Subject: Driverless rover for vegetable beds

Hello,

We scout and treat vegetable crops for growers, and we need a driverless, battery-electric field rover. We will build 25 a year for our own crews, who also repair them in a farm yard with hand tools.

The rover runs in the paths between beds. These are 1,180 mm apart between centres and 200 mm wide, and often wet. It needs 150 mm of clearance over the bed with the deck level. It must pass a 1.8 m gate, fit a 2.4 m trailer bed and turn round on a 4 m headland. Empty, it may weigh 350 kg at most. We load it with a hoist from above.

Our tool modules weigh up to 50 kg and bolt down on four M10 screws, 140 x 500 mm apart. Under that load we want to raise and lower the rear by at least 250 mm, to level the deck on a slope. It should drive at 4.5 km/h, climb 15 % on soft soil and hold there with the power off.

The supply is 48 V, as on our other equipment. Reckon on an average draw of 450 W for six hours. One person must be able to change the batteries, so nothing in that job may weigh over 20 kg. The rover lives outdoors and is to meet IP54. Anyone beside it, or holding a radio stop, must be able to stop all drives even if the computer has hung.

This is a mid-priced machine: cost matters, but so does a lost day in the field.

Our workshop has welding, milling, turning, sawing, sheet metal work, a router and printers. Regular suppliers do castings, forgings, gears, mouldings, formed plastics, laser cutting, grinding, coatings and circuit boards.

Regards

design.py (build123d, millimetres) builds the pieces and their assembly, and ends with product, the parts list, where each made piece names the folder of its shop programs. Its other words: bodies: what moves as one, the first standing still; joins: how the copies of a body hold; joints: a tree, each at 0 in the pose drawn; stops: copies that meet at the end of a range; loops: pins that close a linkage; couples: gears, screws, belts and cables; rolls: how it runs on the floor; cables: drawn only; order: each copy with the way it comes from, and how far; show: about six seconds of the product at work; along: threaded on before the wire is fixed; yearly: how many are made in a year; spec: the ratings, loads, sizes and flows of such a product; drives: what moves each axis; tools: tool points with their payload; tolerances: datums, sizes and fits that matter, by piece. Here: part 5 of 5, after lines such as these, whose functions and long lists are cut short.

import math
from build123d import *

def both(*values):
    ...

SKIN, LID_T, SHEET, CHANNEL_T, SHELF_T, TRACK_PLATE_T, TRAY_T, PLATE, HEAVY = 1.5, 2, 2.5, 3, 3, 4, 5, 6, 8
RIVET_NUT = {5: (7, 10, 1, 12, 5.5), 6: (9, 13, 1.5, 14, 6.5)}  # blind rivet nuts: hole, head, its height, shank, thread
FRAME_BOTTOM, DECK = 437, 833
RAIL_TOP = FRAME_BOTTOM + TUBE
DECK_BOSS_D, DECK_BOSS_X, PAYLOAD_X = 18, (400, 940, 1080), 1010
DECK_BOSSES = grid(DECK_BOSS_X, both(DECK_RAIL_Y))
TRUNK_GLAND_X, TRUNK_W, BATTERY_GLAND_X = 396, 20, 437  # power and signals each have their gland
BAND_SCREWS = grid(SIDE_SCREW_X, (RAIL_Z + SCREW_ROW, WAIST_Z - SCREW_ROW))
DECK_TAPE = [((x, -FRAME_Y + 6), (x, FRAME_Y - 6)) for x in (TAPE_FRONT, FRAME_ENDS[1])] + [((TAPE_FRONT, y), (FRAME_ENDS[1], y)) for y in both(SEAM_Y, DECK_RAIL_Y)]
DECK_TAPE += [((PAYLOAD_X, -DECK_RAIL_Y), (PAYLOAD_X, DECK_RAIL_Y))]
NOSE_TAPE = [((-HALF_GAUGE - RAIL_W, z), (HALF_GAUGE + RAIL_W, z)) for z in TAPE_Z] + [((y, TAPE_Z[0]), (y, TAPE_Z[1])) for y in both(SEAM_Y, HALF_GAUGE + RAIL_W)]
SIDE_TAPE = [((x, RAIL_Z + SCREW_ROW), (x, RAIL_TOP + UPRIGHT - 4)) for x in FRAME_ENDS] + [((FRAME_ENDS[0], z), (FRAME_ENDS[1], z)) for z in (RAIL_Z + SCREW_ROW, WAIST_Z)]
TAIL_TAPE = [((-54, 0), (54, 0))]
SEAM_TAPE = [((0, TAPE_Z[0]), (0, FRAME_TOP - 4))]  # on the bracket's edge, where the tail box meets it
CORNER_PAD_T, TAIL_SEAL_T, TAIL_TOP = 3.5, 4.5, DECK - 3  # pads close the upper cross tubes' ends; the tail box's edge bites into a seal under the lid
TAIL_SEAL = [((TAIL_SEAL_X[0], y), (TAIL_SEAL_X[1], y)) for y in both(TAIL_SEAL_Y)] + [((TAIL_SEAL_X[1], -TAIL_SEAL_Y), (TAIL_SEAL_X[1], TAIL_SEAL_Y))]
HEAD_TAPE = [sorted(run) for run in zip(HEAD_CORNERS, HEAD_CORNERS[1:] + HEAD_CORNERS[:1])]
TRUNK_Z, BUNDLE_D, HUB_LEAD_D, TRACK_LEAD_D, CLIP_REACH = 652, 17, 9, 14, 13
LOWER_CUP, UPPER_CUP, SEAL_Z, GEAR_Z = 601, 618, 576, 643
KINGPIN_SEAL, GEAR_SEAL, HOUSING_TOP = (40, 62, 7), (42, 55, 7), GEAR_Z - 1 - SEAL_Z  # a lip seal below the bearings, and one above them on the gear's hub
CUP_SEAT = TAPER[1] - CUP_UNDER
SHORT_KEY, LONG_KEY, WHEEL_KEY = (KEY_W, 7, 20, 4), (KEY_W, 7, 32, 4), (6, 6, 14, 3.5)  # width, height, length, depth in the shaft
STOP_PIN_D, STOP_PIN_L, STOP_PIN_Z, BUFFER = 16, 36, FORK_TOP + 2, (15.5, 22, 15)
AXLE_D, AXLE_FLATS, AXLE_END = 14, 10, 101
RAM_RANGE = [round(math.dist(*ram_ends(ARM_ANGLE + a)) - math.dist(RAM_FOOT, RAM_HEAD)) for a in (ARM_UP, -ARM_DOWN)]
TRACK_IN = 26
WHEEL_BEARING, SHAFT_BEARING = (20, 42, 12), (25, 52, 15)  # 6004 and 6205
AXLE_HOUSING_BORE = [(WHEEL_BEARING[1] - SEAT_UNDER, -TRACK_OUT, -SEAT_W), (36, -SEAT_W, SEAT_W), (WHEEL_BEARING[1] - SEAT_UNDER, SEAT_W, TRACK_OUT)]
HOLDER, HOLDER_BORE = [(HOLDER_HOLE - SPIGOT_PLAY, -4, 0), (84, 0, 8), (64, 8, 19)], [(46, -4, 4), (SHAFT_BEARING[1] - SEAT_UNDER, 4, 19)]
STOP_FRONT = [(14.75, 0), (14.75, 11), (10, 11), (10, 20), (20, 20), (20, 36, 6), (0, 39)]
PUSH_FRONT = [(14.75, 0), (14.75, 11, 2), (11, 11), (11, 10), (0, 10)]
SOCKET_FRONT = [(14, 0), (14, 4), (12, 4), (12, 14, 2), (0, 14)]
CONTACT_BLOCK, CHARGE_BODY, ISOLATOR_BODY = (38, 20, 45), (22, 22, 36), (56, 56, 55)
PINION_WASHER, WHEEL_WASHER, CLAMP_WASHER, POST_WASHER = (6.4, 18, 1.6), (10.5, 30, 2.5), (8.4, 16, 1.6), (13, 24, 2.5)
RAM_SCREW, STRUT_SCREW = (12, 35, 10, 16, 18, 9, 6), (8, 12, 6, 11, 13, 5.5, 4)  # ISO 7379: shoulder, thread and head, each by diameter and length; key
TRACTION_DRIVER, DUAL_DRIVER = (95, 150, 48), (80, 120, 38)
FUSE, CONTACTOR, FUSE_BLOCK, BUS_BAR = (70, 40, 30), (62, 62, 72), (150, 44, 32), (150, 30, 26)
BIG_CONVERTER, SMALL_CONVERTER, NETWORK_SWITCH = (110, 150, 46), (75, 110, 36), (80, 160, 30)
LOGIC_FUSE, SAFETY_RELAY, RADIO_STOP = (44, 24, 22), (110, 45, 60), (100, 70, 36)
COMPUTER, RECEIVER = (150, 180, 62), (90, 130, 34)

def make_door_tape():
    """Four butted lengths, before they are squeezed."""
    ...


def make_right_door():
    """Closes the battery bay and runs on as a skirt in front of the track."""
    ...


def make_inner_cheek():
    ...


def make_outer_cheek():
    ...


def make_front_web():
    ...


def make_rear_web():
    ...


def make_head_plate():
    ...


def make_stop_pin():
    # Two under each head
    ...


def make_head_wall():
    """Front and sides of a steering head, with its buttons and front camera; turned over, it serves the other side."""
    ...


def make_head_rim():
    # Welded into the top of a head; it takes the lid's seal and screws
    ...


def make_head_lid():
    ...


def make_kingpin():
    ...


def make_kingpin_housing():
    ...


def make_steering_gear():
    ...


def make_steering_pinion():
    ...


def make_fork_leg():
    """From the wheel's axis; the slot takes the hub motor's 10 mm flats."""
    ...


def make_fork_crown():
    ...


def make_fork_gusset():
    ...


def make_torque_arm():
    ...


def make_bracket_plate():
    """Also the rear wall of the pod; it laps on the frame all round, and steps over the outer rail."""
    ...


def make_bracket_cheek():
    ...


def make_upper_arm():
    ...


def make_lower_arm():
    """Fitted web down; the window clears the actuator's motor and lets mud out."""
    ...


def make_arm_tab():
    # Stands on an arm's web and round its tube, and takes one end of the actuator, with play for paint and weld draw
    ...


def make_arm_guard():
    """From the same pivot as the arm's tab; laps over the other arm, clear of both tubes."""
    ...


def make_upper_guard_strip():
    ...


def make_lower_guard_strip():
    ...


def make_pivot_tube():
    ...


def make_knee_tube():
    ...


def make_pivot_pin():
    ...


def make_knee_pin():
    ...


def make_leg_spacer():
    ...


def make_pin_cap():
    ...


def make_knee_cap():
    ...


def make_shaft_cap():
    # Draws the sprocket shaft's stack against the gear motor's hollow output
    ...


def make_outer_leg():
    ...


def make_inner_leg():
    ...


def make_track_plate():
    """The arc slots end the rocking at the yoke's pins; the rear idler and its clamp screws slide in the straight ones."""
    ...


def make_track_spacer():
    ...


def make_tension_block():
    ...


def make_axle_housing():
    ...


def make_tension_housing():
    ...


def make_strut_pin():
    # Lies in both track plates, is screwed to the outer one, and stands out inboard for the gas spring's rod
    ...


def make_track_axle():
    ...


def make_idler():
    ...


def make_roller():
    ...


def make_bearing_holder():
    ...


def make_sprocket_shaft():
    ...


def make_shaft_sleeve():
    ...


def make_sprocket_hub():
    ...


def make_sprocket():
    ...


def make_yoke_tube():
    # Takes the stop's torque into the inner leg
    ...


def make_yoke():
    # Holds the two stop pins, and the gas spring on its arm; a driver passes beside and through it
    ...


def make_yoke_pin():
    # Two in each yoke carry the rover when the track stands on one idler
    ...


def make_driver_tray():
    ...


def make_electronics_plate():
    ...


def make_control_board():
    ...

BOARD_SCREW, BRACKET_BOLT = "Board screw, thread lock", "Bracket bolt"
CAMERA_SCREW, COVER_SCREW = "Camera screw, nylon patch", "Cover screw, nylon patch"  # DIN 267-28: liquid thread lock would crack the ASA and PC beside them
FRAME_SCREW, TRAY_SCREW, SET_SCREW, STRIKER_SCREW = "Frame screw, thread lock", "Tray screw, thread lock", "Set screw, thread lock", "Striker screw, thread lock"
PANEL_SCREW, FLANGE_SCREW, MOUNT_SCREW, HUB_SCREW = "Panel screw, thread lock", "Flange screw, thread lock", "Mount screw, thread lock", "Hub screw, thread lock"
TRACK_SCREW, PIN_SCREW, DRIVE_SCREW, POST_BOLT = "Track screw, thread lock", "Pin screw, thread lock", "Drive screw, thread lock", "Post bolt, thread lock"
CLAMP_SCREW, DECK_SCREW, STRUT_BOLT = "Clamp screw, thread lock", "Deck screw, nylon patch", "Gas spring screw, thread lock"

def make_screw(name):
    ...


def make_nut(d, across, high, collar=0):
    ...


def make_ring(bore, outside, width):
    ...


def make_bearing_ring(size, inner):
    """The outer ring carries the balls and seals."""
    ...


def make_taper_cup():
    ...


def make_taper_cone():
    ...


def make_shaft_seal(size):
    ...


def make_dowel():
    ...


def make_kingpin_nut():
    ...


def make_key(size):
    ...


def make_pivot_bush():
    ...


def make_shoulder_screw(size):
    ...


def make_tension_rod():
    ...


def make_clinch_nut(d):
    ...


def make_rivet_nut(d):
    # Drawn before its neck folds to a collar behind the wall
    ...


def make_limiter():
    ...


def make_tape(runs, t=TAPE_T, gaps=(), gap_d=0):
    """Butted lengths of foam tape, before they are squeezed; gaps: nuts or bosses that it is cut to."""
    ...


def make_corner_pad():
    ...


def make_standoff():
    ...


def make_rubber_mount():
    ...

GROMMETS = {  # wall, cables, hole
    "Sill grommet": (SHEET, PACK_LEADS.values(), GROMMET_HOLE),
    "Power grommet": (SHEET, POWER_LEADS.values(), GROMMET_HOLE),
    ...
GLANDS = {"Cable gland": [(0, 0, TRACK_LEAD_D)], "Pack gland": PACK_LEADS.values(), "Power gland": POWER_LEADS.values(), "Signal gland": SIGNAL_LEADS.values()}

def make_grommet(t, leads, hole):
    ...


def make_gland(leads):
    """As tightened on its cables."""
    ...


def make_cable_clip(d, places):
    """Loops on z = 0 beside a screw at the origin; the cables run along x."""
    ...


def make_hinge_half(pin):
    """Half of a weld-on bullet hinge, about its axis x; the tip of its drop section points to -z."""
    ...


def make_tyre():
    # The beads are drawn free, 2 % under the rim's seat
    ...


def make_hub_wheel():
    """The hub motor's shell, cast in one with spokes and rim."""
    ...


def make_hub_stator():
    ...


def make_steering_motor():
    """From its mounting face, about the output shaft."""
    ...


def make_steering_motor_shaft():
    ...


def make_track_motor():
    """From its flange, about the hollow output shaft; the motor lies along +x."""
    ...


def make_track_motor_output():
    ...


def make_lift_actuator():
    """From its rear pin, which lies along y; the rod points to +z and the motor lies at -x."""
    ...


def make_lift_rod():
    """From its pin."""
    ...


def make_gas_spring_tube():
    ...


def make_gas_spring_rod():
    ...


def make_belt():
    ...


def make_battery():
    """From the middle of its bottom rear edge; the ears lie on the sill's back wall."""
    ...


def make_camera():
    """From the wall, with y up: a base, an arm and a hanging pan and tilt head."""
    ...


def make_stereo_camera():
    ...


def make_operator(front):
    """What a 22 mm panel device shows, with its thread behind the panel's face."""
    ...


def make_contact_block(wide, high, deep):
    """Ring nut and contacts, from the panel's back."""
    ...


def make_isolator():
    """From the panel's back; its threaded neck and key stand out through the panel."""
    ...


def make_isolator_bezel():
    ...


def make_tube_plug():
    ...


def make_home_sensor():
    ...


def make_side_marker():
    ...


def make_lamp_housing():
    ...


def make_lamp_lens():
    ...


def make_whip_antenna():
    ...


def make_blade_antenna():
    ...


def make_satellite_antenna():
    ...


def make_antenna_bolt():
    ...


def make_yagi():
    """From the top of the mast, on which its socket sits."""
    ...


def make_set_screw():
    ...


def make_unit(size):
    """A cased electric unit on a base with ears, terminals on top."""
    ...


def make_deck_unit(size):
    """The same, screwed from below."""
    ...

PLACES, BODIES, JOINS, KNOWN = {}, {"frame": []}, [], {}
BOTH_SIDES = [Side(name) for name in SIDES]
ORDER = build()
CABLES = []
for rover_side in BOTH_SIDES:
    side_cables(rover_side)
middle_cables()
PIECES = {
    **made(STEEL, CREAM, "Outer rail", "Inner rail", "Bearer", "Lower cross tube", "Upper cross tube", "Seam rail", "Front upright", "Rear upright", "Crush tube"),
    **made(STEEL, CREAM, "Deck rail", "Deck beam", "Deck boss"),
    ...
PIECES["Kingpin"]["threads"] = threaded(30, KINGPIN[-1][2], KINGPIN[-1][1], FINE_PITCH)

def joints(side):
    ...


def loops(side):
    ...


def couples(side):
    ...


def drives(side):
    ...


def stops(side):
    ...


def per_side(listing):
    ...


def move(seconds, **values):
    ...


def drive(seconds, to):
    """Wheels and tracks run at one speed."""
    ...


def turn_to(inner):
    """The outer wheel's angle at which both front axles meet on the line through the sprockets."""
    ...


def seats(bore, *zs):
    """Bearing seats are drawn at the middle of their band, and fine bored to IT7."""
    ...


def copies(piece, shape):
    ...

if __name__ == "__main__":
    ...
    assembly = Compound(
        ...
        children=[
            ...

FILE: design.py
            *copies("Right door", make_right_door()),  # Right door
            *copies("Front web", make_front_web()),  # Front web
            *copies("Rear web", make_rear_web()),  # Rear web
            *copies("Inner cheek", make_inner_cheek()),  # Inner cheek
            *copies("Outer cheek", make_outer_cheek()),  # Outer cheek
            *copies("Head plate", make_head_plate()),  # Head plate
            *copies("Head wall", make_head_wall()),  # Head wall
            *copies("Head rim", make_head_rim()),  # Head rim
            *copies("Head lid", make_head_lid()),  # Head lid
            *copies("Kingpin", make_kingpin()),  # Kingpin
            *copies("Steering pinion", make_steering_pinion()),  # Steering pinion
            *copies("Steering gear", make_steering_gear()),  # Steering gear
            *copies("Sprocket", make_sprocket()),  # Sprocket
            *copies("Sprocket hub", make_sprocket_hub()),  # Sprocket hub
            *copies("Pivot pin", make_pivot_pin()),  # Pivot pin
            *copies("Knee pin", make_knee_pin()),  # Knee pin
            *copies("Track axle", make_track_axle()),  # Track axle
            *copies("Sprocket shaft", make_sprocket_shaft()),  # Sprocket shaft
            *copies("Shaft sleeve", make_shaft_sleeve()),  # Shaft sleeve
            *copies("Strut pin", make_strut_pin()),  # Strut pin
            *copies("Kingpin housing", make_kingpin_housing()),  # Kingpin housing
            *copies("Axle housing", make_axle_housing()),  # Axle housing
            *copies("Tension housing", make_tension_housing()),  # Tension housing
            *copies("Bearing holder", make_bearing_holder()),  # Bearing holder
            *copies("Leg spacer", make_leg_spacer()),  # Leg spacer
            *copies("Track spacer", make_track_spacer()),  # Track spacer
            *copies("Tension block", make_tension_block()),  # Tension block
            *copies("Fork leg", make_fork_leg()),  # Fork leg
            *copies("Fork crown", make_fork_crown()),  # Fork crown
            *copies("Fork gusset", make_fork_gusset()),  # Fork gusset
            *copies("Torque arm", make_torque_arm()),  # Torque arm
            *copies("Outer leg", make_outer_leg()),  # Outer leg
            *copies("Inner leg", make_inner_leg()),  # Inner leg
            *copies("Yoke", make_yoke()),  # Yoke
            *copies("Yoke tube", make_yoke_tube()),  # Yoke tube
            *copies("Yoke pin", make_yoke_pin()),  # Yoke pin
            *copies("Stop pin", make_stop_pin()),  # Stop pin
            *copies("Shaft cap", make_shaft_cap()),  # Shaft cap
            *copies("Bracket plate", make_bracket_plate()),  # Bracket plate
            *copies("Bracket cheek", make_bracket_cheek()),  # Bracket cheek
            *copies("Upper arm", make_upper_arm()),  # Upper arm
            *copies("Lower arm", make_lower_arm()),  # Lower arm
            *copies("Arm tab", make_arm_tab()),  # Arm tab
            *copies("Pivot tube", make_pivot_tube()),  # Pivot tube
            *copies("Knee tube", make_knee_tube()),  # Knee tube
            *copies("Pin cap", make_pin_cap()),  # Pin cap
            *copies("Arm guard", make_arm_guard()),  # Arm guard
            *copies("Upper guard strip", make_upper_guard_strip()),  # Upper guard strip
            *copies("Lower guard strip", make_lower_guard_strip()),  # Lower guard strip
            *copies("Knee cap", make_knee_cap()),  # Knee cap
            *copies("Track plate", make_track_plate()),  # Track plate
            *copies("Idler", make_idler()),  # Idler
            *copies("Roller", make_roller()),  # Roller
            *copies("Driver tray", make_driver_tray()),  # Driver tray
            *copies("Electronics plate", make_electronics_plate()),  # Electronics plate
            *copies("Control board", make_control_board()),  # Control board
            *copies(BOARD_SCREW, make_screw(BOARD_SCREW)),  # Board screw, thread lock
            *copies(CAMERA_SCREW, make_screw(CAMERA_SCREW)),  # Camera screw, nylon patch
            *copies(COVER_SCREW, make_screw(COVER_SCREW)),  # Cover screw, nylon patch
            *copies(PANEL_SCREW, make_screw(PANEL_SCREW)),  # Panel screw, thread lock
            *copies(FLANGE_SCREW, make_screw(FLANGE_SCREW)),  # Flange screw, thread lock
            *copies(FRAME_SCREW, make_screw(FRAME_SCREW)),  # Frame screw, thread lock
            *copies(TRAY_SCREW, make_screw(TRAY_SCREW)),  # Tray screw, thread lock
            *copies(MOUNT_SCREW, make_screw(MOUNT_SCREW)),  # Mount screw, thread lock
            *copies(HUB_SCREW, make_screw(HUB_SCREW)),  # Hub screw, thread lock
            *copies(TRACK_SCREW, make_screw(TRACK_SCREW)),  # Track screw, thread lock
            *copies(PIN_SCREW, make_screw(PIN_SCREW)),  # Pin screw, thread lock
            *copies(DECK_SCREW, make_screw(DECK_SCREW)),  # Deck screw, nylon patch
            *copies(CLAMP_SCREW, make_screw(CLAMP_SCREW)),  # Clamp screw, thread lock
            *copies(STRIKER_SCREW, make_screw(STRIKER_SCREW)),  # Striker screw, thread lock
            *copies(DRIVE_SCREW, make_screw(DRIVE_SCREW)),  # Drive screw, thread lock
            *copies(BRACKET_BOLT, make_screw(BRACKET_BOLT)),  # Bracket bolt
            *copies(POST_BOLT, make_screw(POST_BOLT)),  # Post bolt, thread lock
            *copies(SET_SCREW, make_set_screw()),  # Set screw, thread lock
            *copies("Bracket nut", make_nut(10, 16, 8.4, 3)),  # Bracket nut
            *copies("Actuator pin nut", make_nut(10, 16, 8.4, 3)),  # Actuator pin nut
            *copies("Tension nut", make_nut(10, 16, 8.4)),  # Tension nut
            *copies("Axle nut", make_nut(AXLE_D, 21, 12.8, 4.2)),  # Axle nut
            *copies("Tension rod", make_tension_rod()),  # Tension rod
            *copies("Dowel", make_dowel()),  # Dowel
            *copies("Clinch nut", make_clinch_nut(5)),  # Clinch nut
            *copies("Large clinch nut", make_clinch_nut(6)),  # Large clinch nut
            *copies("Rivet nut", make_rivet_nut(5)),  # Rivet nut
            *copies("Large rivet nut", make_rivet_nut(6)),  # Large rivet nut
            *copies("Compression limiter", make_limiter()),  # Compression limiter
            *copies("Deck tape", make_tape(DECK_TAPE, gaps=DECK_BOSSES, gap_d=DECK_BOSS_D)),  # Deck tape
            *copies("Nose tape", make_tape(NOSE_TAPE)),  # Nose tape
            *copies("Side tape", make_tape(SIDE_TAPE, gaps=[p for p in BAND_SCREWS if p[1] < RAIL_TOP], gap_d=RIVET_NUT[5][1])),  # Side tape
            *copies("Tail tape", make_tape(TAIL_TAPE)),  # Tail tape
            *copies("Seam tape", make_tape(SEAM_TAPE)),  # Seam tape
            *copies("Head tape", make_tape(HEAD_TAPE)),  # Head tape
            *copies("Door tape", make_door_tape()),  # Door tape
            *copies("Tail seal", make_tape(TAIL_SEAL, TAIL_SEAL_T)),  # Tail seal
            *copies("Corner pad", make_corner_pad()),  # Corner pad
            *copies("Wheel bearing outer ring", make_bearing_ring(WHEEL_BEARING, False)),  # Wheel bearing outer ring
            *copies("Wheel bearing inner ring", make_bearing_ring(WHEEL_BEARING, True)),  # Wheel bearing inner ring
            *copies("Shaft bearing outer ring", make_bearing_ring(SHAFT_BEARING, False)),  # Shaft bearing outer ring
            *copies("Shaft bearing inner ring", make_bearing_ring(SHAFT_BEARING, True)),  # Shaft bearing inner ring
            *copies("Taper bearing cup", make_taper_cup()),  # Taper bearing cup
            *copies("Taper bearing cone", make_taper_cone()),  # Taper bearing cone
            *copies("Kingpin seal", make_shaft_seal(KINGPIN_SEAL)),  # Kingpin seal
            *copies("Gear seal", make_shaft_seal(GEAR_SEAL)),  # Gear seal
            *copies("Kingpin nut", make_kingpin_nut()),  # Kingpin nut
            *copies("Short key", make_key(SHORT_KEY)),  # Short key
            *copies("Long key", make_key(LONG_KEY)),  # Long key
            *copies("Wheel key", make_key(WHEEL_KEY)),  # Wheel key
            *copies("Pivot bush", make_pivot_bush()),  # Pivot bush
            *copies("Actuator pin", make_shoulder_screw(RAM_SCREW)),  # Actuator pin
            *copies(STRUT_BOLT, make_shoulder_screw(STRUT_SCREW)),  # Gas spring screw, thread lock
            *copies("Pinion washer", make_ring(*PINION_WASHER)),  # Pinion washer
            *copies("Wheel washer", make_ring(*WHEEL_WASHER)),  # Wheel washer
            *copies("Clamp washer", make_ring(*CLAMP_WASHER)),  # Clamp washer
            *copies("Post washer", make_ring(*POST_WASHER)),  # Post washer
            *copies("Board standoff", make_standoff()),  # Board standoff
            *copies("Steering buffer", make_ring(*BUFFER)),  # Steering buffer
            *copies("Rubber mount", make_rubber_mount()),  # Rubber mount
            *copies("Sill grommet", make_grommet(*GROMMETS["Sill grommet"])),  # Sill grommet
            *copies("Power grommet", make_grommet(*GROMMETS["Power grommet"])),  # Power grommet
            *copies("Signal grommet", make_grommet(*GROMMETS["Signal grommet"])),  # Signal grommet
            *copies("Lead grommet", make_grommet(*GROMMETS["Lead grommet"])),  # Lead grommet
            *copies("Bracket grommet", make_grommet(*GROMMETS["Bracket grommet"])),  # Bracket grommet
            *copies("Panel grommet", make_grommet(*GROMMETS["Panel grommet"])),  # Panel grommet
            *copies("Lid grommet", make_grommet(*GROMMETS["Lid grommet"])),  # Lid grommet
            *copies("Coax grommet", make_grommet(*GROMMETS["Coax grommet"])),  # Coax grommet
            *copies("Tube plug", make_tube_plug()),  # Tube plug
            *copies("Cable gland", make_gland(GLANDS["Cable gland"])),  # Cable gland
            *copies("Pack gland", make_gland(GLANDS["Pack gland"])),  # Pack gland
            *copies("Power gland", make_gland(GLANDS["Power gland"])),  # Power gland
            *copies("Signal gland", make_gland(GLANDS["Signal gland"])),  # Signal gland
            *copies("Gland nut", make_nut(25, 30, 5)),  # Gland nut
            *copies("Sensor nut", make_nut(12, 15, 2.5)),  # Sensor nut
            *copies("Antenna nut", make_nut(16, 19, 2.8)),  # Antenna nut
            *copies("Antenna bolt", make_antenna_bolt()),  # Antenna bolt
            *copies("Harness clip", make_cable_clip(BUNDLE_D, both(TRUNK_W))),  # Harness clip
            *copies("Lead clip", make_cable_clip(HUB_LEAD_D, [-CLIP_REACH])),  # Lead clip
            *copies("Hinge pin", make_hinge_half(True)),  # Hinge pin
            *copies("Hinge socket", make_hinge_half(False)),  # Hinge socket
            *copies("Tyre", make_tyre()),  # Tyre
            *copies("Hub motor stator", make_hub_stator()),  # Hub motor stator
            *copies("Hub motor wheel", make_hub_wheel()),  # Hub motor wheel
            *copies("Steering motor", make_steering_motor()),  # Steering motor
            *copies("Steering motor shaft", make_steering_motor_shaft()),  # Steering motor shaft
            *copies("Track motor", make_track_motor()),  # Track motor
            *copies("Track motor output", make_track_motor_output()),  # Track motor output
            *copies("Lift actuator", make_lift_actuator()),  # Lift actuator
            *copies("Lift actuator rod", make_lift_rod()),  # Lift actuator rod
            *copies("Gas spring tube", make_gas_spring_tube()),  # Gas spring tube
            *copies("Gas spring rod", make_gas_spring_rod()),  # Gas spring rod
            *copies("Track belt", make_belt()),  # Track belt
            *copies("Battery", make_battery()),  # Battery
            *copies("Camera", make_camera()),  # Camera
            *copies("Stereo camera", make_stereo_camera()),  # Stereo camera
            *copies("Stop button", make_operator(STOP_FRONT)),  # Stop button
            *copies("Start button", make_operator(PUSH_FRONT)),  # Start button
            *copies("Reset button", make_operator(PUSH_FRONT)),  # Reset button
            *copies("Contact block", make_contact_block(*CONTACT_BLOCK)),  # Contact block
            *copies("Stop contacts", make_contact_block(*CONTACT_BLOCK)),  # Stop contacts
            *copies("Isolator", make_isolator()),  # Isolator
            *copies("Isolator bezel", make_isolator_bezel()),  # Isolator bezel
            *copies("Charge socket cap", make_operator(SOCKET_FRONT)),  # Charge socket cap
            *copies("Charge socket", make_contact_block(*CHARGE_BODY)),  # Charge socket
            *copies("Home sensor", make_home_sensor()),  # Home sensor
            *copies("Side marker", make_side_marker()),  # Side marker
            *copies("Lamp housing", make_lamp_housing()),  # Lamp housing
            *copies("Amber lamp lens", make_lamp_lens()),  # Amber lamp lens
            *copies("Red lamp lens", make_lamp_lens()),  # Red lamp lens
            *copies("Whip antenna", make_whip_antenna()),  # Whip antenna
            *copies("Blade antenna", make_blade_antenna()),  # Blade antenna
            *copies("Satellite antenna", make_satellite_antenna()),  # Satellite antenna
            *copies("Yagi antenna", make_yagi()),  # Yagi antenna
            *copies("Traction driver", make_unit(TRACTION_DRIVER)),  # Traction driver
            *copies("Dual driver", make_unit(DUAL_DRIVER)),  # Dual driver
            *copies("Main fuse", make_unit(FUSE)),  # Main fuse
            *copies("Logic fuse", make_unit(LOGIC_FUSE)),  # Logic fuse
            *copies("Contactor", make_unit(CONTACTOR)),  # Contactor
            *copies("Safety relay", make_unit(SAFETY_RELAY)),  # Safety relay
            *copies("Radio stop", make_unit(RADIO_STOP)),  # Radio stop
            *copies("Fuse block", make_unit(FUSE_BLOCK)),  # Fuse block
            *copies("Bus bar", make_unit(BUS_BAR)),  # Bus bar
            *copies("Drive converter", make_unit(BIG_CONVERTER)),  # Drive converter
            *copies("Logic converter", make_unit(SMALL_CONVERTER)),  # Logic converter
            *copies("Network switch", make_unit(NETWORK_SWITCH)),  # Network switch
            *copies("Computer", make_deck_unit(COMPUTER)),  # Computer
            *copies("Receiver", make_deck_unit(RECEIVER)),  # Receiver
        ]
    )

product = {
    "name": "Agricultural field rover",
    "yearly": 25,
    "pieces": PIECES,
    "bodies": BODIES,
    "joins": JOINS,
    "joints": per_side(joints),
    "loops": per_side(loops),
    "couples": per_side(couples),
    "stops": per_side(stops),
    "drives": per_side(drives),
    "rolls": {"along": [-1, 0, 0], "wheels": [[side.of("wheel"), *KNOWN[side.of("tyre")]] for side in BOTH_SIDES]},
    # The payload is bolted to four of the deck's M10 bosses, 140 x 500, over the deck beam
    "tools": [{"on": "Lid-1", "at": [PAYLOAD_X, 0, DECK + LID_T], "payload_kg": 50}],
    # 48 V, 100 A, 16 mm2: the two 24 V packs lie in series, so either isolator cuts the whole rover off and no pack can feed the other.
    #   Bus bar -> left pack -> left isolator -> right pack -> right isolator -> main fuse -> two contactors in series -> fuse block.
    #   Fuse block -> four traction drivers (6 mm2) -> bus bar. Each charging socket has its own lead from its pack's 15 A charging port.
    #   Wheel drivers (25 A fuses, phases limited to 25 A) -> hub motors' leads (3 x 2.5 mm2, Hall sensors, encoder).
    #   Track drivers (40 A fuses) -> one hybrid cable each -> track motors (phases, encoder, brake).
    # 24 V, 20 A: fuse block -> drive converter -> two dual drivers.
    #   Channel 1 -> steering motor and its encoder. Channel 2 -> lift actuator (7.5 A) and its potentiometer.
    # 12 V, 12 A: main fuse -> 10 A logic fuse -> logic converter -> control board, safety relay, network switch, computer (and from it the receiver).
    #   The control board reads start and reset buttons and the home sensors, switches the lamps, and links computer and drivers by CAN.
    #   The switch has a port each for the six cameras and the computer, and one to spare.
    # Stop: both stop buttons (two contacts each, in a cable of their own) and the radio stop -> safety relay -> both contactors, whose mirror
    #   contacts it checks. Any of the three cuts all drives without the computer, and the brakes close. The board only reads and resets the relay.
    # Down each outrigger the two motors' leads run in one bundle, and cameras, stop, buttons and sensor in another; none is spliced on the way.
    # Off the 48 V circuit a cable carries supply, return and signals in one sheath; plugs aren't drawn
    "cables": CABLES,
    "order": ORDER,
    "tolerances": {
        **{name: seats(AXLE_HOUSING_BORE[0][0], *both(TRACK_IN)) for name in ("Axle housing", "Tension housing")},
        "Bearing holder": seats(HOLDER_BORE[1][0], HOLDER[1][2]),
        "Kingpin housing": seats(CUP_SEAT, LOWER_CUP - SEAL_Z - 6, UPPER_CUP - SEAL_Z + 6),
    },
    "show": [
        drive(1.5, 600),
        move(0.8, steer=(45, turn_to(45))),
        move(1, steer=(-turn_to(45), -45)),
        move(1, steer=0, lift=RAM_RANGE[0]),
        move(0.5, rock=10),
        move(0.5, rock=0),
        move(0.7, lift=0),
        drive(1.5, 1200),
    ],
    "spec": {"grams": 345000, "volts": 48, "watts": 450, "run_hours": 6, "ip": 54, "use": "vehicle, outdoor"},
}
